**Hand-over after the customer visit: robot vacuum and mop**

The customer is a retail chain that wants a cheap robot vacuum and mop under its own label. Its buyers live in flats with hard floors, short rugs and pets, and they shop by price. Volume is 100,000 a year.

**What it must do**
- Vacuum and damp-mop in one pass, with the mop left off for rugs. It should cover a room in rows, not at random.
- Suction 1,800 Pa; 1.3 hours on a charge; full again overnight (8 hours).
- Travel at 0.25 m/s or more.
- Hold at least 400 ml of dust and 150 ml of water. Fine dust must not blow back into the room.
- Sweep along skirting boards and out of corners, which is the main complaint about the chain's present machine.

**Where it must fit**
- Under sofas: 90 mm high at most.
- Between chair legs: hard body 360 mm across at most. Soft parts may stick out. It must be able to turn round where it stands.
- Cross sills and rug edges of 10 mm, and never drive off a stair.
- 2.5 kg at most with the tank empty, because people carry it between floors.

**What it must mate with**
The chain keeps its present dock. This gives 19 V, 0.6 A through two sprung contacts that press up from below, 66 mm apart and 56 mm behind the robot's front edge. The robot finds the dock by itself.

**Handling**
Start by button or by phone over home Wi-Fi. The dust is emptied without turning the robot over. Wound-up hair must come off whatever cleans the rugs without tools. A service desk must be able to change the battery.

**The maker**
An appliance firm with its own moulding shop, tool room and assembly line. Its usual suppliers cover sheet metal, castings, machined parts, springs, rubber, textiles, extrusions, circuit boards and motors.

The designer's answer:

**What the rooms ask for**

The robot weighs 2.2 kg, or 21.6 N. Roller, caster and mop carry some of this, which leaves about 8 N on each drive wheel. Three load cases follow:
- A 10 mm sill. A 65 mm wheel meets its edge 23.5 mm ahead of the axle, so lifting 8 N takes 0.19 N·m.
- A knock at 0.28 m/s: 0.09 J. Spent over 3.5 mm of bumper travel, that is 25 N on average. The two springs of 0.4 mm wire take little of it, so the stops' strength has to be proved.
- A jam of roller or brush by a cord.

**Round, low and without a turret**

A square front cleans corners better, but at 320 mm wide its corners swing 226 mm from the axle. That needs a 452 mm circle, against the 360 allowed. I choose a round body of 320 mm with both wheels on its middle line, so it turns within its own outline.

A laser turret would give the best map, but adds about 20 mm to a 78 mm body and misses the 90 mm limit, besides its cost. A gyroscope and counters on the wheel motors are enough for rows.

From front to rear lie the caster under the main board, the battery, the roller, the bin, and the fan above the water tank. A bin drawn out rearward would need the place of fan and tank. Under a lid it lifts straight out, and steps over the roller to gain length.

**Wheels that drop but don't lift the body**

Each wheel sits on an arm with its motor and gears, and drops 25 mm. A spring pulls the arm down: 8.4 N at 36.5 mm from the pivot gives 5.6 N at the wheel, 55 mm away. That stays below the 8 N load, so the arm rests on its upper stop and the body keeps its height. A spring giving over 8 N there would raise roller and mop off the floor.

Three spur stages give 4 × 3.83 × 3.75 = 57.5. The motor's 5,600 rpm becomes 97 rpm unloaded, and 83 rpm, or 0.28 m/s, under load. Stalled at 0.7 A it gives about 14 mN·m, or 0.8 N·m at the wheel before losses. I count on 0.4, twice what the sill needs. At the tread that is 12 N, so the tyre slips before the motor stalls. At 0.4 N·m the last pinion's teeth carry 22 N, about 21 MPa in nylon. The output shaft runs in two sintered bronze bushes.

**A cleaning head that floats**

A roller fixed in the chassis would dig into rugs and unload the wheels. Here the whole head trails from two stubs and rises 3.5 mm at the roller. On a hard floor its bristles bend by 1 mm and its rubber blades by 0.4 mm. A 370-size motor through 6.8 to 1 turns it at 1,100 rpm. It needs 0.022 N·m; the stalled motor gives 0.17 before losses, of which I count on 0.12.

The guard under the roller is held by four ramped hooks and comes off by hand. The roller then lifts out.

**Sweeping past the rim**

Two three-armed brushes turn inward at 160 rpm through 30 to 1. They need 0.04 N·m, and their gears are sized for 0.2. Their tips reach 28 mm past the rim on the diagonal.

**Air through the bin**

Air passes the roller, a 92 × 13 mm port, the bin, then mesh, sponge and pleated H11 filter, a duct and the fan, and leaves by 18 slots in the rear wall. The fan is a bought 60 mm brushless blower of 15 W and 1,800 Pa on a rubber mount. Wedge ribs push the bin onto its outlet gasket: 1,140 mm² of soft sponge at 10 kPa takes 11 to 12 N, little enough for the bin to drop in by hand. A rubber flap shuts the inlet when the fan stops.

**Water through wicks**

The tank slides under the rear on rails, and two pinched fingers free it. Three felt wicks wet the pad. A pump would meter the water, but adds a motor, a hose and a plug. I left it out to save these; the trade-offs at the end bring it back. The tank's nose is a ramp that starts 10.5 mm above the floor, so a sill meets a slope.

**Feeling walls and stairs**

The bumper moves 3.5 mm; its two lever switches trip after 2.0. Five infrared sensors look out through its window, and each also listens for the dock. Four more look down. The front pair sits 18.6 mm ahead of the caster roller's axle, against an estimated stopping distance of 12 mm.

**Power**

The drives deliver 5.3 W at their shafts. With losses and electronics I allow 9 W, plus 15 W for the fan: 24 W. Four 18650 cells of 2.2 Ah hold 31.7 Wh, which just gives 1.3 hours at that average. But with every drive at its full draw, 2.1 A in all, and the electronics at theirs, 1 A at 3.3 V or some 0.25 A from the pack, they would last about 0.9. I take cells of 3.2 Ah, which are no larger: four hold 46.1 Wh, or 1.36 hours even then; three would last one hour. Two plated brass pads meet the dock's contacts.

**Moulds for 100,000 a year**

At this volume nearly every shaped piece is injection moulded, mostly in ABS with walls about 2 mm thick. Printing or machining would cost too much per piece, and sheet metal would need many joined parts. The chassis takes its wells, posts and saddles in one straight pull without side cores. Windows, the bin's tub and button parts are polycarbonate; gears are acetal or nylon, on steel pins or in bronze bushes, driven by brass pinions. The roller's core and blades are extrusions cut to length. Foam gaskets and felts are die-cut. Motors, blower, battery, switches, bushes and screws are bought.

**Leads**

Every infrared sensor has its own socket at the main board's edge. Leads to the wheel arms have slack for the swing. Those of fan and power switch run beside the bin well in a forked fin. The button leads are long enough to plug in with the top frame held 70 mm up.

**Building and mending**

Wheel modules, brush drives and cleaning head are built apart, then go into the chassis from above. Duct, fan, main board and sensor retainer follow. The battery enters from below, its plug first. The top frame is screwed on from underneath, then come bin, buttons, lid and panel, bumper, roller, side brushes and tank. For a battery change, two screws free the hatch, and the plug is reached through a notch in the bin well.

**Check against the brief**

- Height 90 mm: met, 78.4 over the buttons.
- Hard body 360 mm: met, 320. It turns on the spot.
- Mass 2.5 kg: met, 2.2.
- Speed 0.25 m/s: met, 0.28.
- Suction 1,800 Pa: met as the blower's rating. Filter and duct take some of it, so the floor gets less; how much is to be tested. If the buyer wants 1,800 there, a stronger blower is needed.
- 1.3 hours: met with new cells. 3.2 Ah at the full draw of 2.35 A lasts 1.36 hours; at the 24 W allowed it is 1.9. At full draw, cells worn by a twentieth fall short, so the buyer must say how much wear counts.
- Recharge in 8 hours: to be tested. 3.2 Ah at 0.47 A takes 6.8 hours, and the taper must end within the 1.2 left.
- Dust 400 ml: met as volume. The bin holds about 560 ml, less 70 for the filter. Only some 250 of the rest lies below the inlet. How full it gets before dust covers the inlet is to be tested; if that is under 400, the tub must grow.
- Water 150 ml: met, about 190.
- Fine dust: H11 filter; leakage past the seals is to be tested.
- Skirting boards: missed by about 2 mm, since the tips reach 158 mm sideways and the bumper 160. In a square corner some 38 mm of the diagonal stays unswept. The brush drives must move 4 mm outward to reach 162, and the posts, outer drop sensors and bumper switches beside them must make room. Whether the robot can follow a wall within those 2 mm is to be tested; will the buyer accept the corner?
- Sills of 10 mm: missed. The torque suffices, but at the edge an unpushed tyre needs a friction of 1.04, so its lugs must hook on, which a trial must show. The roller's guard hangs 5 mm above the floor and rises less than 2 mm at its front edge, so a full 10 mm sill also lifts the body and takes load off the wheels. The head's stubs need upright slots that let this edge rise 5 mm; the room under the bin has to be worked out. The tank's lip, 1.2 mm up, lifts the rear too; whether the wheels can pull it over belongs to the same trial.
- Stairs: to be tested. Nothing looks down at the rear, so it may only reverse over floor that it has just crossed. Just after reversing, the caster still points forward, and the front pair leads its axle by only 8.6 mm. It needs 12 to stop, so the controller keeps it to half speed, which takes 6 at most, over the first 100 mm after reversing. That is 20 times the caster's trail; whether the caster has always swung round by then belongs to the test.
- Dock: contacts match. No receiver looks rearward, so it may have to turn to find the dock.
- Vacuum and mop in one pass: provided; the tank slides off for rugs.
- Rows, buttons and Wi-Fi: provided for in hardware; the software isn't in the model, and the gyroscope's drift is to be tested.
- Emptying and battery: met; the bin lifts out from above, and two screws free the battery's hatch.
- Hair: the roller comes out without tools; whether wound-up hair strips off without a blade is to be tested.
- Cheap: not costed; parts and moulds must be priced before release.

Two more trade-offs. The wicks go on seeping while the robot stands, so the tank must come off after a run. If that is forgotten, someone may slip on the puddle. Standing safely with the tank on is therefore missed: a hose pump that runs only on the move must replace the wicks, and the room for it, its hose and a plug to the tank has to be worked out. The side brushes have no slip clutch: a dead stall can double the load on their teeth until the current is cut after 0.2 s. That puts some 60 MPa on the nylon pinion, above the 45 or so at which moist nylon yields. The controller must hold their current to half the stalled 0.7 A, which then needs a test.

Four changes are not in the model that follows, and all of them hold up its release: pump, brush drives, slots and the brushes' current limit.

design.py (build123d, millimetres) builds the pieces and their assembly, and ends with product, the parts list, where each made piece names the folder of its shop programs. Its other words: bodies: what moves as one, the first standing still; joins: how the copies of a body hold; joints: a tree, each at 0 in the pose drawn; after: joints that move first; stops: copies that meet at the end of a range; couples: gears, screws, belts and cables; followers: pushed along until they touch; rolls: how it runs on the floor; springs: their two ends; cables: drawn only; order: each copy with the way it comes from, and how far; show: about six seconds of the product at work; along: threaded on before the wire is fixed; bends: pressed aside as the other moves; limbs: a latch, tab or flap that bends as part of its piece; yearly: how many are made in a year; spec: the ratings, loads, sizes and flows of such a product; drives: what moves each axis. Part 1 of 4:

FILE: design.py
"""Robot vacuum and mop, 320 x 78 mm. x points to the right, y forward, z up; the origin is on the floor under the wheel axle."""
import functools
import math

from build123d import *


SUB, CUT = Mode.SUBTRACT, Mode.INTERSECT
SIDES, HANDS = (1, -1), ((1, "right"), (-1, "left"))

# ---- Moulding and fastening
WALL, SKIN = 2, 2.2  # inner walls, outer skins
DRAFT, TALL_DRAFT, FIT_DRAFT, SHUT_DRAFT = 1, 0.6, 0.5, 3  # on short faces, tall faces, fits, and where steel shuts on steel
CORNER_R, ROOT_R = WALL / 2, WALL / 4  # inside corners between walls, and the roots of ribs
BOSS_D, PILOT_D, CLEAR_D, HEAD_ROOM_D = 5.6, 2, 3, 5.8  # for 2.6 thread-forming screws

# ---- Skin
TOP, TOP_R, TOP_GAP = 78, 142, 0.6  # the flat top of panel and lid, and the gap round it
SEAM_Y, SEAM = 61, 1
BODY_R = 159
BUMPER_R, BUMPER_Y, BUMPER_BAND, BUMPER_TOP = 160, 1, 10, 77.5
RING_R, RING_TOP, LEDGE_R = 147, 76, 152  # the front ring behind the bumper, and the ledge that the bumper rides on
SLANT = 29  # of the side gaps
BUMPER_END_Y, RIM_END_Y = 6, -2.5  # the side gaps' edges at the outside
NOTCH_R, NOTCH_Y = 14.5, -133.5  # finger notch
BUTTON_Y, BUTTON_PITCH = 99, 19.5
SURROUND_W, SURROUND_L = 19, 51
ROUND_CAP_D, CAP_W, CAP_L, CAP_R = 8, 13, 18, 4.5
LAMP_Y, LAMP_R, LAMP_ANGLE = 66.5, 4.3, 76  # the Wi-Fi lamp's fan: tip, radius, spread
BRUSH_X, BRUSH_Y, BRUSH_R, BRUSH_POSE, TUFT_W = 88, 80, 70, 29.5, 4

# ---- Levels
UNDER, FLOOR = 10, 12  # the chassis floor
CHIN = 17.8  # underside of the chassis lip above the ramp
RAMP_R = (138, 145.5)
BELT = 24  # where the top frame's skirt stands on the chassis
LEDGE_UNDER, LEDGE_TOP = 68, 70
DECK_UNDER, DECK = 71, 73
PANEL_UNDER = TOP - SKIN
JOINT_R = LEDGE_R + (LEDGE_TOP - BELT) * math.tan(math.radians(SHUT_DRAFT))  # in the side gaps, top frame and chassis meet along a line that leans in from here
RETAINER_R, SHELF_R, SHELF_Y = 140.5, 154.2, 45  # inner edge of the ledge; ahead of SHELF_Y it reaches on out under the skids
POST_TOP, SPIGOT_D = 63, 6.9  # where the top frame's bosses meet the chassis posts, and the seats that take them
POSTS = [(s * x, y) for s in SIDES for x, y in ((27, 137), (103, 96), (128, -58), (80, -114))]

# ---- Lid, panel and buttons
HINGE_X, HINGE_Y, HINGE_Z, HINGE_W, STUB_D, STUB_L = 79, 77, 73.3, 16, 3, 3.5
LID_OPEN, LID_ARM_T, HEEL_R, HEEL_T = 92, 3.6, 24, 2.6  # arms and heels bear the 6 N on the open lid's edge at which the robot tips and rolls away
MAGNET_D, MAGNET_H = 6, 2
MAGNETS = [(s * 45, -124) for s in SIDES]
PANEL_HOOKS, PANEL_CATCH_Z = [(108, 67, -90), (42, 129, 90)], 66  # right-hand ones, and the way their barbs face
KEY_BOARD_TOP, KEY_H, KEY_TRAVEL, KEY_PLAY = 68.5, 5, 0.25, 0.4  # the play over each cap keeps its switch from being held down
KEY_BOARD_SCREWS = [(-14.5, BUTTON_Y + 12), (14.5, BUTTON_Y - 12)]
CAP_FOOT = PANEL_UNDER - KEY_PLAY - 1
BUTTONS_Y = [BUTTON_Y + k * BUTTON_PITCH for k in (1, 0, -1)]
PCB = 1.6

# ---- Bumper
BUMP = 3.5  # travel
BUMPER_BOTTOM, STRIP_BOTTOM = 19.2, 15.2
STRIP_SCREW_R, STRIP_SCREW_ANGLES = 157.3, (15, 40, 65, 90, 115, 140, 165)
LUG_X, LUG_Y, LUG_W, LUG_L = 148.6, 14, 3.6, 6  # chassis lugs in the strip's notches
SWAY, SWAY_BACK = 2, 2.8  # a push on its flank moves it sideways, and the notch's slanted edge cams that end back
SKIDS = [(45, 144.6, 9), (100, 114.3, 12), (138, 62.5, 17)]  # right-hand ones: x, inner end, length
WINDOW_X, WINDOW_Z, WINDOW_LAP, WINDOW_END_Y = 138, (51, 65.5), 1.6, 73  # its flange laps the opening, and ends square to the pull
BUMP_Z = 42  # height of springs and switches
BUMP_SPRING_X, BUMP_SPRING_Y, BUMP_SPRING_D, BUMP_SPRING_WIRE = 40, (131, 151.5), 6, 0.4
BUMP_SWITCH_X, BUMP_SWITCH_Y, PIP_D = 90, 108, 2.6

# ---- Rear wall
VENT_X, VENT_PITCH, VENTS, VENT_W, VENT_Z = 28, 5.5, 9, 2.6, (36, 60)  # exhaust slots

# ---- Bin and its well
BIN_X, BIN_REAR, BIN_FRONT, BIN_STEP_Y, BIN_SHELF, BIN_RIM, BIN_TOP = 79, -71, 29, -9, 47.5, 68, 74.5
BIN_GATE = (0, (BIN_REAR + BIN_STEP_Y) / 2)
WELL_X, WELL_REAR, WELL_FRONT, WELL_TOP = 81, -75.5, 33.5, 47
DUCT_X, DUCT_FOOT, DUCT_TOP = 62, 25, 63
WEDGE_X, WEDGE_Z = 40, (55, 61)  # ribs that push the bin onto the outlet's gasket: tops of their face and of their lead-in
PLUG_NOTCH = (-35, 12, 66)  # through which the plugs of battery and buttons are reached from the bin well: left, right, top

# ---- Lever microswitch 13 x 6
SWITCH_L, SWITCH_H, SWITCH_T, SWITCH_BELOW, SWITCH_PITCH, SWITCH_HOLE = 12.8, 6.5, 5.8, 1.5, 6.5, 2
LEVER_HINGE, LEVER_L, LEVER_W, LEVER_T = (-5.4, 5.3), 14, 3.2, 0.3
LEVER_LIFT, LEVER_SWING, LEVER_PRESS = 17.5, 16.5, 15.5  # degrees: free, full travel, and as pressed at the stops; it switches at 7.5
LEVER_REACH = 10.4  # from its hinge to where the bumper's pip meets it; there it switches after 1.4, and is pressed 2.9

# ---- Motors and gears: (module, teeth of the pinion, teeth of the wheel) for each stage, from the motor on
MOTOR_D, MOTOR_SHAFT_D, MOTOR_BOSS_D, MOTOR_SCREW_R, MOTOR_TAB_R = 24.4, 2, 6.4, 8.5, 8  # frames 320 and 370
SHORT_MOTOR_L, LONG_MOTOR_L, SHORT_SHAFT_L, LONG_SHAFT_L = 18.5, 30.8, 7, 13
PINION_L, PINION_BORE, PINION_LEAD, PIN_D, BACKLASH, SHIFT = 4.5, 2, 0.2, 2, 0.1, 0.3  # the bore is reamed H7
KNURL_D = 2.06  # over the straight knurl of the motors' shaft ends, which bites into the pinion
PIN_PLAY, GEAR_HUB_R, THRUST_D = 0.14, 3.7, 4.2  # play of a moulded bore on a steel pin; a gear's hub, and the boss that it bears on
WHEEL_STAGES = [(0.5, 10, 40), (0.6, 12, 46), (0.8, 12, 45)]
BRUSH_STAGES = [(0.5, 10, 60), (0.5, 10, 50)]
ROLLER_STAGES = [(0.5, 10, 58), (0.7, 24, 28)]
BUSH_BORE, BUSH_OD, JOURNAL_D, SMALL_BUSH_BORE, SMALL_BUSH_OD = 8, 12, 7.8, 5, 8

# ---- Wheel modules; points are (y, z)
TRACK, WHEEL_D, WHEEL_W, RIM_D, LUGS = 222, 65, 16, 57, 24
ARM_X = (120, 122, 127, 131.5, 133.5)  # outside, floor, split, cover's inside, outside
ARM_PIVOT, ARM_SWING, ARM_PIN_D, ARM_PIN_L = (55, 25), 26, 4, 45
ARM_HORN, HORN_R, HORN_PEG_D, SPRING_PEG_D = (55, 61.5), 3.3, 3, 3.7
ARM_SCREWS = [(-21.5, 41), (34, 16), (27, 51)]
ARM_SPRING_X, ARM_SPRING_Y, ARM_SPRING_D, ARM_SPRING_WIRE = 127.5, -27, 5.5, 0.7
HOUSING_X, HOUSING_Y, HOUSING_Z = (91, 136.8), (-38, 63.5), (20, 67.8)
HOUSING_SCREWS = [(114, -42.5), (87, -3), (140.8, 18), (140.8, -20)]  # (x, y)
LIFT_SWITCH_X, LIFT_SWITCH_Z = 110.6, 58.3

# ---- Side brush drives
BRUSH_HEADING = 140  # from the right-hand brush to its motor
BRUSH_CASE_Z = (15, 17, 26, 28)  # underside, floor, rim, top of the cover
BRUSH_EARS = [(-19, 0), (29, 18), (29, -18)]  # along and across the heading
BRUSH_SHAFT_D, BRUSH_SQUARE, BRUSH_BUSH = 6.92, 5, (10, 7, 5)  # the bush: outside, bore, length
BRUSH_GATE_D, BRUSH_GATE_Z = 6.4, 3.7  # a pocket in the output gear's hub sinks its gate mark
BRUSH_NECK_D, BRUSH_NECK_Z, BRUSH_HUB_Z = 13.6, 12.5, (4.3, 6.5, 8, 11.5)  # the hub's underside, screw seat, socket floor and top
TUFT_ROOT, TUFT_GRIP, TUFT_T, TUFT_SLOPE, TUFT_BEND = (19, 6.2), 8, 1.8, 8, 1.85  # the floor bends the tips up by TUFT_BEND, so they press on it

# ---- Cleaning head; points are (y, z)
ROLLER_Y, ROLLER_Z, ROLLER_CORE_D, ROLLER_CORE_L, ROLLER_SQUARE, CORE_BORE = 18, 18, 22, 132, 5.4, 8
ROLLER_R, BLADE_R = 19, 18.4  # a hard floor bends the bristles by 1 and the blades by 0.4
HEAD_X, HEAD_BOTTOM, HEAD_TOP, CHAMBER_R = (-80, 73), 7, 41, 20
HEAD_GEAR_X, HEAD_RIM_X, HEAD_TRAIN_ANGLE = 75, 84.5, 27
HEAD_LOBES = [(10, 30.5), (54, 18), (41, 47.5)]
HEAD_PIVOT, HEAD_LIFT, HEAD_STUB_D = (62.5, 17), 4.5, 4  # the head trails from two stubs, and rises on rugs and sills: by 3.5 at the roller
HEAD_ARMS, HEAD_ARM_T = (64, -73), 3  # x of its two arms
HEAD_SCREWS = [(x - math.copysign(4.6, x), HEAD_PIVOT[0] + 4.6) for x in HEAD_ARMS]  # (x, y); their flanges keep the stubs in their saddles
SADDLE_TOP = HEAD_PIVOT[1] + HEAD_STUB_D / 2 + 0.15
HEAD_OPENING_Y, HEAD_STOP_X, HEAD_STOP_Y = 47.4, 52, (31.5, 34)  # front of the chassis's opening; ribs that stop under the bin well's collar
PORT_X, PORT_Y = 46, (2, 15)  # from the roller's chamber into the bin
GUARD_HOOK_X, GUARD_CATCH_Z, GUARD_RAMP = 35, 18, 0.8
LIP_T, LIP_FOOT, LIP_PLAY = 1, 0.1, 0.1  # the rubber lip behind the roller: its sheet, its edge over the floor, and the play in its slots
LIP_TABS, LIP_PITCH, LIP_NECK, LIP_BARB, LIP_HEAD = 7, 20, 8, 0.8, 2.2  # the arrow heads by which it is buttoned into the guard
ROLLER_PIN_D, ROLLER_PIN_L = 3, 16

# ---- Fan and filter
FAN_Y, FAN_D, FAN_SEAT_Z, FAN_H, FAN_INLET_D = -120, 60, 38, 17, 28
FAN_EARS, FAN_EAR_R, MOUNT_T = (135, 225, 340), 36, 2
DUCT_FACE_Y, OUTLET_X, OUTLET_Z = -73.2, 54, (30, 58)
DUCT_SCREWS = [(-49, -98), (49, -112), (-49, -126)]
FILTER_W, FILTER_H, FILTER_T, MESH_T, FILTER_SEAL = 122, 51, 11, 0.5, 1.4
HANDLE_X, HANDLE_Y, HANDLE_Z, HANDLE_L, HANDLE_T, HANDLE_HOLE_D = 50, -21, 72.2, 32, 4.2, 2.3
BIN_HINGE, BIN_HINGE_X, KNUCKLE_R, BIN_OPEN = (-71.5, 72), 60, 2.5, 199  # the cover's hinge: (y, z), outer face of the bin's lugs
BIN_LATCH_W, BIN_LATCH_T, BIN_CATCH_Z, BIN_TAB_Z, BIN_LATCH_OPEN = 16, 1.8, 52, 43.5, 5  # the latch's tab stands 4 below the bin's shelf; 7 N there free it
BIN_LATCH_WINDOW = 2.3  # through which its barb is moulded
BIN_SEAL_Z, BIN_SEAL_W = BIN_RIM - 1.1, 4  # the bin's wall ends here, under the cover's gasket
FLAP_T, FLAP_ROOT_Y, FLAP_OPEN = 0.5, 16.5, 70

# ---- Underside
CASTER_Y, CASTER_TRAIL, CASTER_D, CASTER_W, CASTER_WELL_D, CASTER_ROOF, CASTER_TOP, STEM_D = 112, 5, 20, 13, 39, 30, 44, 4
CASTER_AXLE_D, CASTER_AXLE_L, SKID_Z = 3, 24, 4.5
CABLE_FORK = (87, -36)
BATTERY_AT, BATTERY_L, BATTERY_W, BATTERY_Z = (-12, 70), 70, 37.5, 13.4
HATCH_SCREWS = [(BATTERY_AT[0] + s * 46, BATTERY_AT[1]) for s in SIDES]
COVER_X, COVER_Y = 79, (-71, -10.2)  # bottom cover, the floor of the bin well
COVER_SCREWS = [(s * 86, y) for s in SIDES for y in (-21, -58)]
POWER_AT, POWER_Z, POWER_CUT = (107, -60), 15, (13.5, 8.5)  # the power switch, sunk in the floor
SEAT_Z = 14.5  # where the cups of hatch and cover seat
PAD_X, PAD_Y, PAD_W, PAD_L, PAD_T, PAD_TAB = 33, 105, 15, 18, 0.46, 4  # charging pads
DROP_SENSORS = [(56, 125.6, 156), (116, 74.3, -57)]  # right-hand ones: x, y, turn; the front pair leads the caster's roller by 18, and the robot stops in 12
DROP_Z, DROP_EYE_X, DROP_SCREW_X, LENS_D, LENS_H = (14, 23.5), 4.2, -11.6, 6.4, 9  # lens and board; emitter and receiver each look down a black tunnel of their own
EYE_ANGLES, EYE_R = (-56, -28, 0, 28, 56), 145.2  # obstacle sensors
SENSOR_W, SENSOR_NECK, SENSOR_EAR, SENSOR_CHIN, SENSOR_SOCKET_Y = 24, 14, 6, 10, -5.5
BOARD_Z = 56
BOARD_X, BOARD_Y = 61, (48, 130)
BOARD_OUTLINE = [(-BOARD_X, BOARD_Y[0]), (BOARD_X, BOARD_Y[0]), (BOARD_X, 111), (42, BOARD_Y[1]), (-42, BOARD_Y[1]), (-BOARD_X, 111)]
SOCKETS = {  # where each mouth stands at the main board's edge, and the way it faces
    **{name: (x, BOARD_Y[0], -90) for name, x in (("left wheel", -42), ("keys", -26), ("battery", -9), ("roller", 6), ("right wheel", 21), ("power", 38))},
    **{f"{hand} {name}": (s * BOARD_X, y, 90 - 90 * s) for s, hand in HANDS for name, y in (("brush", 76.5), ("outer drop", 86.2), ("bump", 94.6), ("front drop", 103))},
    **{f"{hand} {name} eye": (s * x, y, 90 - s * turn) for s, hand in HANDS for name, x, y, turn in (("inner", 11.5, BOARD_Y[1], 0), ("outer", 55.3, 116.7, 45))},
    "fan": (BOARD_X, 58, 0), "middle eye": (0, BOARD_Y[1], 90), "pads": (-47.4, 124.6, 135)}
BOARD_SCREWS = [(46, 97), (-46, 97), (-56, 52), (46, 70)]
TANK_X, TANK_FRONT, TANK_R, TANK_Z, RECESS_X, RECESS_Z = 101.5, -75.2, 158, (2.7, 19.7, 21.7), 106, 22
TANK_RAMP = ((TANK_FRONT, UNDER + 0.5), (-90, 1.2))  # (y, z): its nose rides over sills, and ends in a lip that shields the pad's edge
TANK_LIP_Y, RAIL_END_Y = -92, -110
TANK_EDGE, FINGER_Y, FINGER_T, FINGER_OPEN = RECESS_X - 0.3, (-92, -117), 1.8, 5.2  # the flange that runs in the rails; root and end of its sprung fingers
BARB_Y, BARB_H, TAB_L, TAB_Z = -108.5, 1.2, 6, 7  # the fingers' square barbs, and the tabs that are pinched to free them
FILLER_AT, FILLER_D, WICK_D, WICK_SEAT_D = (-58, -112), 12, 6, 5
TETHER_X, TETHER_PEG_D = -19, 3  # from the filler to the peg of the plug's strap
MOP_T, TAPE_T = 3.5, 0.7  # the pad is thicker than the gap under the tank, so it carries 3 to 5 N of the robot
WICKS = [(x, -98) for x in (-60, 0, 60)]
TAPES = [(s * x, y) for s in SIDES for x, y in ((30, -103), (82, -103), (30, -140))]  # four along the pad's leading edge


# ======================================================================== features that many pieces share

def tan(degrees):
    return math.tan(math.radians(degrees))


def polar(r, degrees, about=(0, 0)):
    return about[0] + r * math.cos(math.radians(degrees)), about[1] + r * math.sin(math.radians(degrees))


def level(z):
    return Plane.XY.offset(z)


def outline(points, r=0):
    """A polygon; a corner is rounded to r, or to its own third number."""
    with BuildSketch() as sketch:
        Polygon(*[p[:2] for p in points], align=None)
        for p in points:
            if radius := (p[2] if len(p) > 2 else r):
                fillet(sketch.vertices().sort_by_distance((p[0], p[1], 0))[0], radius)
    face = sketch.face()
    return face if face.normal_at().Z > 0 else -face


def rect(x0, x1, y0, y1, r=0):
    with BuildSketch() as sketch:
        with Locations(((x0 + x1) / 2, (y0 + y1) / 2)):
            RectangleRounded(abs(x1 - x0), abs(y1 - y0), r) if r else Rectangle(abs(x1 - x0), abs(y1 - y0))
    return sketch.face()


def belted(circles, grow=0):
    """The outline of a belt round circles (x, y, r) that are listed anticlockwise."""
    circles = [(x, y, r + grow) for x, y, r in circles]
    ways = [math.degrees(math.atan2(b[1] - a[1], b[0] - a[0]) - math.acos((a[2] - b[2]) / math.dist(a[:2], b[:2]))) for a, b in zip(circles, circles[1:] + circles[:1])]
    with BuildSketch() as sketch:
        with BuildLine():
            for k, (a, b) in enumerate(zip(circles, circles[1:] + circles[:1])):
                ThreePointArc(*[polar(a[2], ways[k - 1] + f * ((ways[k] - ways[k - 1]) % 360), a) for f in (0, 0.5, 1)])
                Line(polar(a[2], ways[k], a), polar(b[2], ways[k], b))
        make_face()
    return sketch.face()


def prism(face, z0, z1, draft=DRAFT):
    """The face at z0, drawn to z1 and narrowing on the way; up to 3 mm it needs no draft."""
    face = (face if (face.normal_at().Z > 0) == (z1 > z0) else -face).moved(Pos(0, 0, z0))
    if not draft or abs(z1 - z0) <= 3:
        return Solid.extrude(face, (0, 0, z1 - z0))
    return Solid.extrude_taper(face, Vector(0, 0, z1 - z0), draft)


def block(x0, x1, y0, y1, z0, z1, r=0, draft=DRAFT):
    return prism(rect(x0, x1, y0, y1, r), z0, z1, draft)


def post(x, y, d, z0, z1, draft=DRAFT):
    """A round post or pocket, d across at its tip z1 and wider at its root z0."""
    base, length = Plane((x, y, z0), x_dir=(1, 0, 0), z_dir=(0, 0, 1 if z1 > z0 else -1)), abs(z1 - z0)
    if not draft or length <= 3:
        return Solid.make_cylinder(d / 2, length, base)
    return Solid.make_cone(d / 2 + length * tan(draft), d / 2, length, base)


def bore(x, y, d, z0, z1):
    return post(x, y, d, z0, z1, 0)


def turned(profile, x=0, y=0, seam=-90):
    """A profile of (radius, height) turned about an upright axis."""
    return Solid.revolve(Plane.XZ * outline(profile), 360, Axis.Z).moved(Pos(x, y) * Rot(0, 0, seam))


def edges_at(shape, *heights):
    """The edges that lie level at one of these heights."""
    return [edge for edge in shape.edges() if any(all(abs((edge @ k).Z - z) < 0.001 for k in (0, 0.5, 1)) for z in heights)]


def rounded(solid, z, r=CORNER_R):
    """The solid with its edges at the height z rounded."""
    return solid.fillet(r, edges_at(solid, z))


def rooted(solid, z, r=CORNER_R):
    """A wall, rib or boss that stands on, or hangs from, a face at the height z, with a fillet round its root."""
    size = solid.bounding_box()
    way = math.copysign(1, z - size.center().Z)
    face = block(size.min.X - 2 * r, size.max.X + 2 * r, size.min.Y - 2 * r, size.max.Y + 2 * r, z, z + way, draft=0)
    rim = edges_at(face, z)
    joined = face.fuse(solid).solid()
    return joined.fillet(r, [edge for edge in edges_at(joined, z) if all(edge.center() != side.center() for side in rim)]).cut(face).solid()


def pin_hole(x, y, d, mouth, bottom):
    """A hole for a steel pin, with a lead-in."""
    lead = math.copysign(0.3, bottom - mouth)
    return turned([(0, mouth), (d / 2 + 0.3, mouth), (d / 2, mouth + lead), (d / 2, bottom), (0, bottom)], x, y)


def lever_face(reach, angle):
    """How far a microswitch's lever stands from the line of its screw holes, at this reach along that line."""
    return LEVER_HINGE[1] + reach * tan(angle) + LEVER_T / 2


def both(*solids):
    """The solids, and their mirror images on the left."""
    return [*solids, *(s.mirror(Plane.YZ) for s in solids)]


def placed(place, *solids):
    return [s.moved(place) for s in solids]


ALONG_X = Plane.YZ.location  # a sketch in (y, z), drawn toward +x
ALONG_Y = Plane.XZ.location  # a sketch in (x, z), drawn toward -y


def behind(edge_y):
    """The plan behind the slanted side gaps, whose edge passes edge_y at the outside."""
    outer, inner = edge_y - 15 * tan(SLANT), edge_y + 25 * tan(SLANT)
    return outline([(BUMPER_R + 15, outer), (BUMPER_R - 25, inner), (25 - BUMPER_R, inner), (-BUMPER_R - 15, outer), (-BUMPER_R - 15, -200), (BUMPER_R + 15, -200)])


# ======================================================================== top frame, panel, lid and buttons

@functools.cache
def top_frame_room():
    """The hollow under the top frame's skin."""
    with BuildPart() as room:
        add(turned([(0, 0), (BODY_R - SKIN, 0), (BODY_R - SKIN, BELT), (156, 69.2, 3), (150.4, 75.5, 3), (144.7, 74.2), (144.6, DECK_UNDER), (0, DECK_UNDER)], seam=90))
        add(prism(behind(RIM_END_Y - 1.8), 0, TOP, TALL_DRAFT), mode=CUT)
        add(turned([(0, BELT), (JOINT_R + 0.1, BELT), (LEDGE_R + 0.1, LEDGE_TOP), (145.3, LEDGE_TOP), (145.2, 74.2), (144.2, 74.2), (144.1, DECK_UNDER), (0, DECK_UNDER)]))
        add(turned([(0, DECK_UNDER), (NOTCH_R - 4, DECK_UNDER), (NOTCH_R + 1.4, DECK + 0.2), (NOTCH_R + 1.8, TOP - 1), (0, TOP - 1)], 0, NOTCH_Y, 90), mode=SUB)  # backing of the finger notch
    return room.part


def top_frame_pockets():
    """What is sunk into the deck from above: bin opening, hinge saddles and magnet seats."""
    saddle = ALONG_X * prism(belted([(HINGE_Y, HINGE_Z, STUB_D / 2 + 0.1), (HINGE_Y, TOP, STUB_D / 2 + 0.3)]), HINGE_X - HINGE_W / 2 - STUB_L - 0.3, HINGE_X + HINGE_W / 2 + STUB_L + 0.3, 0)
    return [block(-WELL_X, WELL_X, WELL_REAR, WELL_FRONT, DECK, WELL_TOP, 6), *both(saddle), *[bore(x, y, MAGNET_D + 0.1, DECK, DECK - MAGNET_H) for x, y in MAGNETS]]


def ring_gaps():
    """The side gaps run on through the ring."""
    gap = [(x, y + (BUMPER_R - x) * tan(SLANT)) for x, y in ((141.6, RIM_END_Y + 0.5), (148.2, RIM_END_Y + 0.5), (147.8, BUMPER_END_Y), (141, BUMPER_END_Y))]
    return both(prism(outline(gap), RING_TOP, LEDGE_UNDER - 1, SHUT_DRAFT))


def collar_notches():
    """The fan duct stands in the collar of the bin well, and the plugs of battery and buttons are reached through it."""
    return [block(-DUCT_X - 2, DUCT_X + 2, WELL_REAR - 4, WELL_REAR + 3, WELL_TOP - 1, DUCT_TOP + 0.5, draft=SHUT_DRAFT),
            block(*PLUG_NOTCH[:2], WELL_FRONT - 3, WELL_FRONT + 4, WELL_TOP - 1, PLUG_NOTCH[2], draft=SHUT_DRAFT)]


def vent_slots():
    return both(*[ALONG_Y * block(x - VENT_W / 2, x + VENT_W / 2, *VENT_Z, y + 2, y - 7, 0) for x in (VENT_X + k * VENT_PITCH for k in range(VENTS)) for y in [math.sqrt(BODY_R ** 2 - x * x)]])


def web(x, thickness, section, root, tip, draft=DRAFT):
    """A rib at x with a section in (y, z); it is thickest at the height root, and thins toward the height tip."""
    with BuildPart() as rib:
        add(ALONG_X * prism(section, x - thickness, x + thickness, 0))
        add(block(x - thickness / 2, x + thickness / 2, -BODY_R, BODY_R, root, tip, draft=draft), mode=CUT)
    return rib.solid()


def bin_wedge():
    face = lambda z: (BIN_FRONT + 0.05 - (BIN_RIM - z) * tan(DRAFT), z)
    return web(WEDGE_X, 1.8, outline([face(WELL_TOP), face(WEDGE_Z[0]), (WELL_FRONT + 0.5, WEDGE_Z[1]), (WELL_FRONT + 0.5, WELL_TOP)]), WELL_TOP, WEDGE_Z[1])


@functools.cache
def make_top_frame():
    with BuildPart() as frame:
        add(turned([(0, BELT), (BODY_R, BELT), (158.2, 70, 5), (151.3, TOP, 5), (140, 75.5), (0, 75.5)], seam=90))  # rear rim and skirt
        add(prism(behind(RIM_END_Y), BELT, TOP, TALL_DRAFT), mode=CUT)
        add(turned([(0, LEDGE_TOP), (RING_R + 0.1, LEDGE_TOP), (RING_R, RING_TOP, 1.2), (0, RING_TOP)]))  # front ring
        add(post(0, 0, 2 * (TOP_R + TOP_GAP), TOP, DECK), mode=SUB)  # the deck under panel and lid
        add(top_frame_room(), mode=SUB)
        add(turned([(0, DECK), (NOTCH_R - 5, DECK, 6), (NOTCH_R - 0.3, DECK + 1.8, 0.8), (NOTCH_R + 0.1, TOP + 0.5), (0, TOP + 0.5)], 0, NOTCH_Y, 90), mode=SUB)  # finger notch
        add(ring_gaps(), mode=SUB)
        add(rooted(block(-WELL_X - WALL, WELL_X + WALL, WELL_REAR - WALL, WELL_FRONT + WALL, DECK_UNDER, WELL_TOP, 8), DECK_UNDER))  # collar of the bin well
        add([post(x, y, 6, DECK_UNDER, POST_TOP - 1.5) for x, y in POSTS])
        add([bore(x, y, MAGNET_D + 3.6, DECK_UNDER, DECK - MAGNET_H - 1.5) for x, y in MAGNETS])
        half, way_half = HINGE_W / 2 + STUB_L + 2, HINGE_W / 2 + 0.4
        add(both(*[block(HINGE_X - half, HINGE_X + half, HINGE_Y - 3.5, HINGE_Y + 3.5, z0, z1) for z0, z1 in ((DECK_UNDER + 1, DECK_UNDER - 1), (DECK, HINGE_Z + 1.5))]))  # hinge saddles
        add(both(*[block(HINGE_X + s * way_half, HINGE_X + s * (way_half + 1.5), 46, 90, DECK_UNDER, DECK_UNDER - 3) for s in SIDES]))  # stiffen the deck where the lid's heels stop
        add(both(*[Pos(x, y) * Rot(0, 0, way) * block(0.1, 1.9, -4.3, 4.3, DECK_UNDER, PANEL_CATCH_Z) for x, y, way in PANEL_HOOKS]))  # catches of the panel
        add([bore(x, y, BOSS_D, KEY_BOARD_TOP, DECK_UNDER) for x, y in KEY_BOARD_SCREWS] + [bore(x, y, BOSS_D, DECK, PANEL_UNDER - 0.2) for x, y in KEY_BOARD_SCREWS])
        add(both(*[block(x - 0.7, x + 0.7, y0, y1, DECK_UNDER, DECK_UNDER - 1.8) for x, y0, y1 in ((25, 36, 128), (55, 36, 125), (96, -100, 88), (20, -138, -78), (60, -122, -78))]))  # deck ribs
        add(top_frame_pockets(), mode=SUB)
        add(collar_notches(), mode=SUB)
        add(both(bin_wedge()))
        add(both(block(HINGE_X - way_half, HINGE_X + way_half, SEAM_Y - 5, HINGE_Y + 8, DECK_UNDER - 2, TOP, draft=0)), mode=SUB)  # ways for the lid's arms
        add(both(*[Pos(x, y) * Rot(0, 0, way) * block(-3, 0.1, -4.3, 4.3, DECK_UNDER, DECK) for x, y, way in PANEL_HOOKS]), mode=SUB)
        add([block(-5.2, 5.2, y - 4.5, y + 4.5, DECK_UNDER, DECK, 1) for y in BUTTONS_Y] + [bore(0, LAMP_Y + 2.5, 3.6, DECK_UNDER, DECK)], mode=SUB)
        add([bore(x, y, PILOT_D, POST_TOP - 1.5, DECK_UNDER - 0.5) for x, y in POSTS] + [bore(x, y, PILOT_D, KEY_BOARD_TOP, TOP) for x, y in KEY_BOARD_SCREWS], mode=SUB)
        add(vent_slots(), mode=SUB)
    return frame.part


def top_disc(y0, y1):
    """The part of the flat top between y0 and y1, its upper edge eased."""
    with BuildPart() as disc:
        with BuildSketch(level(PANEL_UNDER)):
            with Locations(Rot(0, 0, 90 if y0 < 0 else -90)):
                Circle(TOP_R)
            add(rect(-BODY_R, BODY_R, y0, y1), mode=CUT)
        extrude(amount=SKIN)
        fillet(disc.edges().group_by(Axis.Z)[-1], 0.5)
    return disc.part


def top_rim(y0, y1):
    """The low wall under the round edge of panel and lid, which stands on the deck."""
    with BuildPart() as rim:
        with BuildSketch(level(DECK)):
            Circle(TOP_R - 0.6)
            Circle(TOP_R - 1.9, mode=SUB)
            add(rect(-BODY_R, BODY_R, y0, y1), mode=CUT)
        extrude(amount=PANEL_UNDER - DECK)
    return rim.part


def stadium(grow):
    return belted([(0, BUTTON_Y + s * (SURROUND_L - SURROUND_W) / 2, SURROUND_W / 2) for s in SIDES], grow)


def lamp_fan(grow):
    with BuildSketch() as fan:
        with Locations((0, LAMP_Y)):
            Circle(LAMP_R + grow)
        tip = (0, LAMP_Y - 1.6 * grow)
        add(outline([(*tip, 0.4), polar(9, 90 - LAMP_ANGLE / 2, tip), polar(9, 90 + LAMP_ANGLE / 2, tip)]), mode=CUT)
    return fan.face()


def hook(root, catch, barb, width=8, ramp=0, thick=1.2, draft=DRAFT):
    """A snap hook that stands on z = root, with its barb toward +x. Its catch lies at z = catch; with a ramp it lets go at a firm pull."""
    way = math.copysign(1, catch - root)
    nose, tip = catch + way * ramp, catch + way * (ramp + 2.2)
    with BuildPart() as snap:
        section = [(-thick - 0.2, root), (0, root), (abs(catch - root) * tan(TALL_DRAFT), catch), (barb, nose), (barb, nose + way * 0.5), (-0.2, tip), (-thick, tip)]
        add(ALONG_Y * prism(outline(section), -width / 2, width / 2, 0))
        add(block(-6, 6, -width / 2, width / 2, root, tip + way, draft=draft), mode=CUT)
    return snap.solid()


def hook_way(root, catch, barb, width, ramp=0):
    """The way of the pin that moulds a hook's barb: a window in the wall that the hook stands on, and the room along its face."""
    way = math.copysign(1, catch - root)
    reach = barb + 0.2 + (abs(catch - root) + ramp) * tan(SHUT_DRAFT)
    with BuildPart() as pin:
        add([block(-3, reach, -width / 2, width / 2, root, catch + way * ramp, draft=SHUT_DRAFT), block(0, reach, -width / 2, width / 2, root, root - way * WALL)])
        split(bisect_by=Plane.YZ)
    return pin.solid()


@functools.cache
def make_front_panel():
    with BuildPart() as panel:
        add(top_disc(SEAM_Y + SEAM / 2, BODY_R))
        add(top_rim(SEAM_Y + 2, BODY_R))
        add(both(*[block(x0, x1, y, y + 1.2, PANEL_UNDER, DECK) for x0, x1, y in ((6, 69, SEAM_Y + 2), (89, 124, SEAM_Y + 2), (20, 98, 96))]))
        add(both(*[block(HINGE_X + s * (HINGE_W / 2 + 0.6), HINGE_X + s * (HINGE_W / 2 + STUB_L), HINGE_Y - 1.4, HINGE_Y + 1.4, PANEL_UNDER, HINGE_Z + STUB_D / 2 + 0.1) for s in SIDES]))  # keep the lid's stubs down
        add(both(*[Pos(x, y) * Rot(0, 0, way) * block(0, 9, -5.5, 5.5, DECK, PANEL_UNDER) for x, y, way in PANEL_HOOKS]), mode=SUB)  # ways for the side cores
        add(both(*[Pos(x, y) * Rot(0, 0, way) * hook(PANEL_UNDER, PANEL_CATCH_Z - 0.05, 0.8) for x, y, way in PANEL_HOOKS]))
        add([prism(stadium(0.15), PANEL_UNDER, TOP), prism(lamp_fan(0.1), PANEL_UNDER, TOP)], mode=SUB)
    return panel.part


def lid_heel():
    """The corners of an arm's heel, as (y, z) with the lid shut. With the lid open, the first two lie against the underside of the deck."""
    face, outer = DECK_UNDER - HINGE_Z, HINGE_Y - SEAM_Y + SEAM / 2 + LID_ARM_T
    corners = [(-math.sqrt(outer ** 2 - face ** 2), face), (-HEEL_R, face), (-HEEL_R, face - HEEL_T)]
    return [tuple((Pos(HINGE_Y, HINGE_Z) * Rot(0, 0, LID_OPEN) * Pos(corner)).position)[:2] for corner in corners]


def lid_arm_room():
    return block(HINGE_X - HINGE_W / 2, HINGE_X + HINGE_W / 2, 40, 100, TOP, 45, draft=SHUT_DRAFT)


def lid_arm_cores():
    """Two pockets that core out the knee of the arm."""
    return [block(HINGE_X + s * 0.9, HINGE_X + s * 4.8, HINGE_Y - 0.3, HINGE_Y + 2.2, HINGE_Z - 22, HINGE_Z - 13.5) for s in SIDES]


def lid_arm():
    """The right-hand curved arm, which reaches under the panel to its pivot."""
    reach, r = HINGE_Y - SEAM_Y + SEAM / 2, STUB_D / 2
    outer = reach + LID_ARM_T
    at = lambda radius, degrees: polar(radius, degrees, (HINGE_Y, HINGE_Z))
    with BuildPart() as arm:
        with BuildSketch(Plane.YZ.offset(HINGE_X)):
            with BuildLine():
                Polyline(at(reach, 180), (HINGE_Y - reach, PANEL_UNDER + 0.5), (HINGE_Y - outer, PANEL_UNDER + 0.5), at(outer, 180))
                ThreePointArc(at(outer, 180), at(outer, 225), lid_heel()[0])
                Polyline(*lid_heel(), (HINGE_Y + 5.4, HINGE_Z - 18), (HINGE_Y + 2, HINGE_Z - 11), at(r, 0))
                ThreePointArc(at(r, 0), at(r, 90), at(r, 180))
                Line(at(r, 180), at(reach, 264))
                ThreePointArc(at(reach, 264), at(reach, 225), at(reach, 180))
            make_face()
        extrude(amount=HINGE_W, both=True)
        add(lid_arm_room(), mode=CUT)
        add(lid_arm_cores(), mode=SUB)
        add(ALONG_X * bore(HINGE_Y, HINGE_Z, STUB_D - 0.1, HINGE_X - HINGE_W / 2 - STUB_L, HINGE_X + HINGE_W / 2 + STUB_L))
    return arm.solid()


@functools.cache
def make_lid():
    with BuildPart() as lid:
        add(top_disc(-BODY_R, SEAM_Y - SEAM / 2))
        add(top_rim(-TOP_R + 3, SEAM_Y - 5))  # open at the finger notch
        add([block(-x, x, y, y + 1.2, PANEL_UNDER, DECK + 0.5) for x, y in ((128.5, 54), (133, 40), (112, -84), (84, -110))])  # ribs
        add(both(*[block(x, x + 1.2, y, 54.5, PANEL_UNDER, DECK + 0.5) for x, y in ((91, -105), (115, -78))]))
        add(both(*[block(x - 0.6, x + 0.6, 40.5, SEAM_Y - 2, PANEL_UNDER, DECK + 0.5) for x in (HINGE_X + k * (HINGE_W / 2 - 1.5) for k in (-1, 0, 1))]))  # carry the arms' load into the ribs
        add(both(block(30, 31.2, BIN_REAR - 4, BIN_FRONT + 4, PANEL_UNDER, BIN_TOP + 0.1)))  # these hold the bin down
        add([bore(x, y, MAGNET_D + 2.6, PANEL_UNDER, DECK + 0.3) for x, y in MAGNETS])
        add([bore(x, y, MAGNET_D + 0.1, DECK, DECK + 0.3 + MAGNET_H) for x, y in MAGNETS], mode=SUB)
        add(both(lid_arm()))
    return lid.part


def cap_face(middle, grow=0):
    return rect(-CAP_W / 2 - grow, CAP_W / 2 + grow, -CAP_L / 2 - grow, CAP_L / 2 + grow, CAP_R + grow) if middle else Face(Wire.make_circle(ROUND_CAP_D / 2 + grow))


@functools.cache
def make_button_surround():
    with BuildPart() as surround:
        add(prism(stadium(0), PANEL_UNDER, TOP + 0.2))
        fillet(surround.edges().group_by(Axis.Z)[-1], 0.8)
        add(prism(stadium(1.5), DECK, PANEL_UNDER))  # trapped between panel and deck
        add(prism(stadium(-0.7), DECK, PANEL_UNDER), mode=SUB)
        add([Pos(0, y) * prism(cap_face(y == BUTTON_Y, 0.15), PANEL_UNDER, TOP + 0.2) for y in BUTTONS_Y], mode=SUB)
    return surround.part


def button_cap(middle):
    with BuildPart() as cap:
        add(prism(cap_face(middle), CAP_FOOT + 1, TOP + 0.4, 0))
        fillet(cap.edges().group_by(Axis.Z)[-1], 0.6)
        add(prism(cap_face(middle, 0.8), CAP_FOOT, CAP_FOOT + 1))  # flange
        add(prism(cap_face(middle, -1.4), CAP_FOOT, TOP - 1.4), mode=SUB)
        add(bore(0, 0, 2.2, KEY_BOARD_TOP + KEY_H, TOP - 1))  # stem
    return cap.part


def make_round_cap():
    return button_cap(False)


def make_middle_cap():
    return button_cap(True)


def make_light_guide():
    with BuildPart() as guide:
        add(prism(lamp_fan(0), PANEL_UNDER, TOP))
        add(block(-4, 4, LAMP_Y - 1, LAMP_Y + 5, PANEL_UNDER, DECK, 1))
        add(post(0, LAMP_Y + 2.5, 3.2, DECK, KEY_BOARD_TOP + 1.6))  # reaches down to the lamp
    return guide.part


# ======================================================================== bumper

def bumper_radius(z):
    return BUMPER_R - 0.9 * (z - BUMPER_BOTTOM) / (71 - BUMPER_BOTTOM)


def bumper_band(inset0, inset1, z0, z1):
    """A ring that follows the bumper's wall, between two depths under its skin."""
    return turned([(bumper_radius(z) - inset, z) for inset, z in ((inset0, z0), (inset0, z1), (inset1, z1), (inset1, z0))], 0, BUMPER_Y)


def window_prism(grow):
    return ALONG_Y * prism(rect(-WINDOW_X - grow, WINDOW_X + grow, WINDOW_Z[0] - grow, WINDOW_Z[1] + grow, 4 + grow), -60, -BUMPER_R - 5, TALL_DRAFT)


STRIP_SCREWS = [polar(STRIP_SCREW_R, a, (0, BUMPER_Y)) for a in STRIP_SCREW_ANGLES]
BUMPER_BOSS_TOP = BUMPER_BOTTOM + 10.5
PIP_X = BUMP_SWITCH_X - LEVER_HINGE[0] - LEVER_REACH + PIP_D / 2
PIP_Y = BUMP_SWITCH_Y + lever_face(LEVER_REACH, LEVER_LIFT - LEVER_PRESS) + BUMP


@functools.cache
def make_bumper():
    inner = BUMPER_R - BUMPER_BAND
    with BuildPart() as bumper:
        with BuildSketch(Plane.XZ.offset(-BUMPER_Y)):
            add(outline([(BUMPER_R - SKIN, BUMPER_BOTTOM), (BUMPER_R, BUMPER_BOTTOM), (bumper_radius(71), 71, 4), (154.2, BUMPER_TOP, 3), (inner, BUMPER_TOP, 0.8),
                         (inner, BUMPER_TOP - 1.8), (153.3, 75, 1.5), (bumper_radius(70) - SKIN, 70.2, 2)]))
        revolve(axis=Axis((0, BUMPER_Y, 0), (0, 0, 1)), revolution_arc=180)
        add(prism(behind(BUMPER_END_Y + 0.6), TOP + 1, BUMPER_BOTTOM - 1, TALL_DRAFT), mode=SUB)
        with BuildPart() as fittings:
            add([post(x, y, 4.5, BUMPER_BOSS_TOP, BUMPER_BOTTOM) for x, y in STRIP_SCREWS])
            add(both(*[ALONG_Y * block(x - 0.9, x + 0.9, LEDGE_TOP + 0.05, 76.5, -y - length, -y, draft=TALL_DRAFT) for x, y, length in SKIDS]))  # skids on the ledge
            add(both(ALONG_Y * post(BUMP_SPRING_X, BUMP_Z, BUMP_SPRING_D + 0.6, -BUMP_SPRING_Y[1] - 4, -BUMP_SPRING_Y[1]), ALONG_Y * post(BUMP_SPRING_X, BUMP_Z, 3.8, -BUMP_SPRING_Y[1], -BUMP_SPRING_Y[1] + 6)))
            add(both(ALONG_Y * post(PIP_X, BUMP_Z, PIP_D, -138, -PIP_Y)))  # pips for the switches
            add(turned([(0, 0), (bumper_radius(0) - 1, 0), (bumper_radius(70) - 1, 70.4), (153.6, 76.4), (0, 76.4)], 0, BUMPER_Y), mode=CUT)
        add(window_prism(0.1), mode=SUB)
        add([bore(x, y, 1.7, BUMPER_BOTTOM, BUMPER_BOSS_TOP - 2) for x, y in STRIP_SCREWS], mode=SUB)
    return bumper.part


@functools.cache
def make_bumper_window():  # passes infrared light
    with BuildPart() as window:
        add(bumper_band(0, SKIN, 40, 75))
        add(window_prism(0), mode=CUT)
        with BuildPart():  # flange, welded to the inside of the bumper
            add(bumper_band(SKIN, SKIN + 1.2, 40, 75))
            add(block(-BUMPER_R, BUMPER_R, WINDOW_END_Y, BUMPER_R + 5, WINDOW_Z[0] - WINDOW_LAP, WINDOW_Z[1] + WINDOW_LAP, draft=0), mode=CUT)
            add(window_prism(-1.4), mode=SUB)
    return window.part


@functools.cache
def make_bumper_strip():
    with BuildPart() as strip:
        add(turned([(140, STRIP_BOTTOM), (BUMPER_R - 3.5, STRIP_BOTTOM), (BUMPER_R, BUMPER_BOTTOM - 1), (BUMPER_R, BUMPER_BOTTOM), (154.7, BUMPER_BOTTOM), (154.7, STRIP_BOTTOM + WALL), (140, STRIP_BOTTOM + WALL)], 0, BUMPER_Y))
        add(prism(behind(BUMPER_END_Y), STRIP_BOTTOM, BUMPER_BOTTOM, 0), mode=SUB)
        with BuildSketch(level(STRIP_BOTTOM)):  # its ends reach on into the side gaps
            Circle(156)
            add(behind(BUMPER_END_Y + 0.5), mode=CUT)
            add(behind(BUMPER_END_Y - 2.8), mode=SUB)
        extrude(amount=WALL)
        add(bore(0, BUMP + 0.5, 2 * (RAMP_R[1] + 0.3), 0, BELT), mode=SUB)
        add([bore(s * SWAY, BUMP - 0.5, 2 * (RAMP_R[1] - 0.2), 0, BELT) for s in SIDES], mode=SUB)  # room to move sideways
        side, front = LUG_X + LUG_W / 2 + 0.1, LUG_Y + LUG_L + BUMP
        add(both(prism(outline([(140, LUG_Y), (side, LUG_Y), (side + SWAY, LUG_Y + SWAY_BACK), (side + SWAY, front), (140, front)]), 0, BELT, 0)), mode=SUB)  # guide notches
        add([bore(x, y, 2.5, 0, BELT) for x, y in STRIP_SCREWS] + [bore(x, y, 4.4, 0, STRIP_BOTTOM + 1.8) for x, y in STRIP_SCREWS], mode=SUB)
    return strip.part


# ======================================================================== gears

def centres(stage):
    return stage[0] * (stage[1] + stage[2]) / 2


def ratio(stages):
    return math.prod(wheel / pinion for _, pinion, wheel in stages)


def teeth(stage, wheel):
    """The outline of a stage's pinion or wheel: 20 degree involute, one tooth on +x. Pinions under 17 teeth are shifted out."""
    module, count = stage[0], stage[2 if wheel else 1]
    shift = (-SHIFT if wheel else SHIFT) * (stage[1] < 17)
    pitch = module * count / 2
    base, tip, root = pitch * math.cos(math.radians(20)), pitch + module * (1 + shift), pitch - module * (1.25 - shift)
    involute = lambda r: math.tan(a := math.acos(min(base / r, 1))) - a
    half = lambda r: math.degrees((module * (math.pi / 2 + 2 * shift * tan(20)) - BACKLASH / 2) / (2 * pitch) + involute(pitch) - involute(r))
    start = max(root, base)
    flank = (start, (2 * start + tip) / 3, tip)  # each flank is an arc through three points of the involute
    edges = []
    for k in range(count):
        at = lambda r, side, turn=0: (*polar(r, (k + turn) * 360 / count + side * half(r)), 0)
        edges += [Edge.make_three_point_arc(*[at(r, -1) for r in flank]), Edge.make_line(at(tip, -1), at(tip, 1)), Edge.make_three_point_arc(*[at(r, 1) for r in flank[::-1]])]
        gap = [at(start, 1), at(root, 1), at(root, -1, 1), at(start, -1, 1)] if start > root else [at(root, 1), at(root, -1, 1)]
        edges += [Edge.make_line(a, b) for a, b in zip(gap, gap[1:])]
    return Face(Wire(edges))


def toothed(stage, wheel, z0, z1):
    return prism(teeth(stage, wheel), z0, z1, 0)


def web_relief(stage, hub_r, z0, z1):
    """The ring that is cored out of a wheel's face, between hub and rim."""
    rim_r = stage[0] * (stage[2] / 2 - 1.6) - 1.3
    return turned([(hub_r, z0), (rim_r, z0), (rim_r, z1), (hub_r, z1)])


def meshed(angle, own, other, line):
    """How a gear of `other` teeth stands when the one of `own` teeth that it meets stands at `angle`, and it lies toward `line`."""
    return line + 180 + 180 / other - (angle - line) * own / other


def train(stages, lines, output_angle=0):
    """From the output back to the motor: (distance x, distance y, angle) of each shaft."""
    shafts = [(0, 0, output_angle)]
    for stage, line in zip(stages[::-1], lines):
        shafts.append((*polar(centres(stage), line, shafts[-1]), meshed(shafts[-1][2], stage[2], stage[1], line)))
    return shafts


AXLE = (0, WHEEL_D / 2)
WHEEL_TRAIN = [(AXLE[0] + y, AXLE[1] + z, a) for y, z, a in train(WHEEL_STAGES, (0, 0, 60))]
BRUSH_TRAIN = {s: train(BRUSH_STAGES, (0, 0), s * (BRUSH_POSE - BRUSH_HEADING)) for s in SIDES}
ROLLER_TRAIN = [(ROLLER_Y + y, ROLLER_Z + z, a) for y, z, a in train(ROLLER_STAGES, (HEAD_TRAIN_ANGLE,) * 2)]
WHEEL_MOTOR, ROLLER_MOTOR, BRUSH_MOTOR = WHEEL_TRAIN[-1][:2], ROLLER_TRAIN[-1][:2], BRUSH_TRAIN[1][-1][:2]
WHEEL_MOTOR_TURN, ROLLER_MOTOR_TURN, BRUSH_MOTOR_TURN = 150, HEAD_TRAIN_ANGLE + 90, 90  # the line of each motor's screws

def motor_holes(at, turn, z0, z1):
    return [bore(*at, MOTOR_BOSS_D + 0.1, z0, z1)] + [bore(*polar(s * MOTOR_SCREW_R, turn, at), 2.2, z0, z1) for s in SIDES]


@functools.cache
def make_motor_pinion():  # pressed on with an anvil under the shaft's rear end
    with BuildPart() as pinion:
        extrude(teeth(WHEEL_STAGES[0], False), PINION_L)
        add(bore(0, 0, PINION_BORE, 0, PINION_L), mode=SUB)
        chamfer(pinion.faces().sort_by(Axis.Z)[0].inner_wires()[0].edges(), PINION_LEAD)
    return pinion.part


def double_gear(wheel_stage, wheel_z, pinion_stage, pinion_z):
    """A wheel and the next stage's pinion in one, running on a steel pin. The wheel's hub bears on a boss of the case, clear of its gate mark."""
    face, way, end = (wheel_z[0], 1, pinion_z[1]) if pinion_z[0] >= wheel_z[1] else (wheel_z[1], -1, pinion_z[0])
    with BuildPart() as gear:
        add([toothed(wheel_stage, True, *wheel_z), toothed(pinion_stage, False, *pinion_z), bore(0, 0, 3.8, face, end + way * 0.3)])
        add([web_relief(wheel_stage, GEAR_HUB_R, face, face + way * 1.8), bore(0, 0, PIN_D + PIN_PLAY, face, end + way)], mode=SUB)
    return gear.part


@functools.cache
def make_wheel_first_gear():
    return double_gear(WHEEL_STAGES[0], (1, 4.6), WHEEL_STAGES[1], (4.6, 9.1))


@functools.cache
def make_wheel_second_gear():
    return double_gear(WHEEL_STAGES[1], (5.2, 9), WHEEL_STAGES[2], (0.4, 5.2))


def two_flats(play, z0, z1):
    """The wheel's seat on the output gear: a slight taper with two flats, widest at z0."""
    with BuildSketch() as seat:
        Circle(JOURNAL_D / 2 + play)
        Rectangle(JOURNAL_D + 2, 6 + 2 * play, mode=CUT)
    return prism(seat.face(), z0, z1, FIT_DRAFT)


@functools.cache
def make_wheel_output_gear():
    with BuildPart() as gear:
        add([toothed(WHEEL_STAGES[2], True, 0.5, 4.8), bore(0, 0, 11, 0.1, 4.8), post(0, 0, JOURNAL_D, 0.1, -9, FIT_DRAFT), post(0, 0, JOURNAL_D, 4.8, 11.2, FIT_DRAFT), two_flats(0, -9, -17)])
        add(web_relief(WHEEL_STAGES[2], 5.6, 4.8, 2.6), mode=SUB)
        add([post(0, 0, 3.6, 11.2, -8, TALL_DRAFT), bore(0, 0, PILOT_D, -17, -9.5)], mode=SUB)
    return gear.part


@functools.cache
def make_brush_idler_gear():
    return double_gear(BRUSH_STAGES[0], (5, 8.4), BRUSH_STAGES[1], (0.4, 5))


@functools.cache
def make_brush_output_gear():  # z = 0 is the case's floor
    with BuildPart() as gear:
        square_end, shoulder = (z - BRUSH_CASE_Z[1] for z in BRUSH_HUB_Z[2:])
        add([toothed(BRUSH_STAGES[1], True, 1, 4.4), bore(0, 0, 9.4, 0.55, 1), bore(0, 0, BRUSH_SHAFT_D, shoulder, 1)])
        add(block(-BRUSH_SQUARE / 2, BRUSH_SQUARE / 2, -BRUSH_SQUARE / 2, BRUSH_SQUARE / 2, shoulder, square_end, 0.8, 0))
        add([web_relief(BRUSH_STAGES[1], 4.2, 4.4, 2.7), post(0, 0, 3.2, 4.4, 0), bore(0, 0, BRUSH_GATE_D, 4.4, BRUSH_GATE_Z), bore(0, 0, PILOT_D, square_end, -1.5)], mode=SUB)
    return gear.part


@functools.cache
def make_roller_idler_gear():
    with BuildPart() as gear:
        add(double_gear(ROLLER_STAGES[0], (5, 8.6), ROLLER_STAGES[1], (0.4, 5)))
        add(turned([(2.8, 0.4), (5.9, 0.4), (5.85, 3.4), (2.85, 3.4)]), mode=SUB)
    return gear.part


@functools.cache
def make_roller_output_gear():
    with BuildPart() as gear:
        add([toothed(ROLLER_STAGES[1], True, 0.5, 4.5), bore(0, 0, 11, 0.1, 0.5), post(0, 0, BUSH_BORE - 0.18, 0.1, -4.3, TALL_DRAFT), post(0, 0, 5.8, 4.5, 9.4), bore(0, 0, SMALL_BUSH_BORE - PIN_PLAY, 9.4, 12.3)])
        add(block(-ROLLER_SQUARE / 2, ROLLER_SQUARE / 2, -ROLLER_SQUARE / 2, ROLLER_SQUARE / 2, -4.3, -9, 0.8, TALL_DRAFT))
        add([web_relief(ROLLER_STAGES[1], 4, 4.5, 2.5), post(0, 0, 2, 12.3, -7.5)], mode=SUB)
    return gear.part


# ======================================================================== wheel modules

ARM_CIRCLES = [(*AXLE, 21.4), (*ARM_PIVOT, 4.5), (*WHEEL_MOTOR, 13.5)]
ARM_LOBE_D, ARM_CORNER_R = 9, 0.8  # the corner of wall and floor clears the heads of the motor's screws


def swung(point):
    """Where a point of the arm lies when the wheel has dropped."""
    reach = math.dist(point, ARM_PIVOT)
    return polar(reach, math.degrees(math.atan2(point[1] - ARM_PIVOT[1], point[0] - ARM_PIVOT[0])) + ARM_SWING, ARM_PIVOT)


def arm_plate():
    with BuildSketch() as plate:
        add(belted(ARM_CIRCLES))
        add(belted([(ARM_HORN[0] - 1.5, 48, 5.5), (*ARM_HORN, HORN_R)]))
        with Locations(*ARM_SCREWS):
            Circle(ARM_LOBE_D / 2)
    return plate.face()


def bush_seat(at, d, mouth, bottom):
    """A press seat with a lead-in; only its last 2.5 mm are parallel. A shoulder and the gear or wheel beside it shut the bush in."""
    r, way = d / 2 - 0.04, math.copysign(1, bottom - mouth)
    grip = [(r, bottom - way * 2.5)] if abs(bottom - mouth) > 3.5 else []
    return turned([(0, mouth), (r + 0.4, mouth), (r + 0.07 * bool(grip), mouth + way * 0.4), *grip, (r, bottom), (0, bottom)], *at)


def arm_pivot_bore():
    """Drafted from both ends, it bears on the pin beside the wheel's inner face."""
    return [post(*ARM_PIVOT, ARM_PIN_D + PIN_PLAY, end, (TRACK - WHEEL_W) / 2, FIT_DRAFT) for end in (HOUSING_X[0] + WALL + 0.3, ARM_X[2])]


@functools.cache
def arm_case():
    """The inner half of the right-hand arm, drawn in (y, z) with its height along x."""
    outside, floor, split, ceiling, _ = ARM_X
    with BuildPart() as case:
        add(prism(arm_plate(), outside, floor))
        add([prism(belted(ARM_CIRCLES, -0.05), floor, split), prism(belted(ARM_CIRCLES, -1.2), split, split + 1)])  # wall and dust lip
        add(rounded(prism(belted(ARM_CIRCLES, -SKIN + 0.05), split + 1, floor), floor, ARM_CORNER_R), mode=SUB)
        add([rooted(post(y, z, BOSS_D + 0.6, floor, split), floor, ARM_CORNER_R) for y, z in ARM_SCREWS] + [post(*ARM_PIVOT, 7.8, floor, split)])
        add([bore(y, z, ARM_LOBE_D + 0.3, split, split + 1) for y, z in (*ARM_SCREWS, ARM_PIVOT)], mode=SUB)
        add([rooted(post(*AXLE, BUSH_OD + 4, outside, outside - 6.7), outside), rooted(post(*ARM_PIVOT, 7.4, outside, HOUSING_X[0] + WALL + 0.3, TALL_DRAFT), outside, 0.4)])
        add([post(*ARM_HORN, HORN_PEG_D, outside, outside - 4.5), post(*ARM_HORN, SPRING_PEG_D - 0.2, floor, ceiling + 1.5, TALL_DRAFT)])  # works the lift switch; carries the spring
        add([bush_seat(AXLE, BUSH_OD, outside - 6.7, outside + 1.3), turned([(0, outside), (5, outside), (4.5, floor), (0, floor)], *AXLE)], mode=SUB)
        add([*arm_pivot_bore(), *motor_holes(WHEEL_MOTOR, WHEEL_MOTOR_TURN, outside, floor)], mode=SUB)
        add([bore(*WHEEL_TRAIN[2][:2], THRUST_D, floor, floor + 0.85), bore(*WHEEL_TRAIN[1][:2], 5, outside, outside - 2.5)])
        add([pin_hole(*WHEEL_TRAIN[1][:2], PIN_D - 0.03, floor, floor - 3.3), pin_hole(*WHEEL_TRAIN[2][:2], PIN_D - 0.03, floor + 0.85, floor - 1.3)], mode=SUB)
        add([hole for y, z in ARM_SCREWS for hole in (post(y, z, PILOT_D, split, floor, FIT_DRAFT), bore(y, z, PILOT_D, outside, floor))], mode=SUB)
    return case.part


def arm_cover_cups():
    return [post(y, z, HEAD_ROOM_D - 0.3, ARM_X[4], ARM_X[2] + WALL) for y, z in ARM_SCREWS]
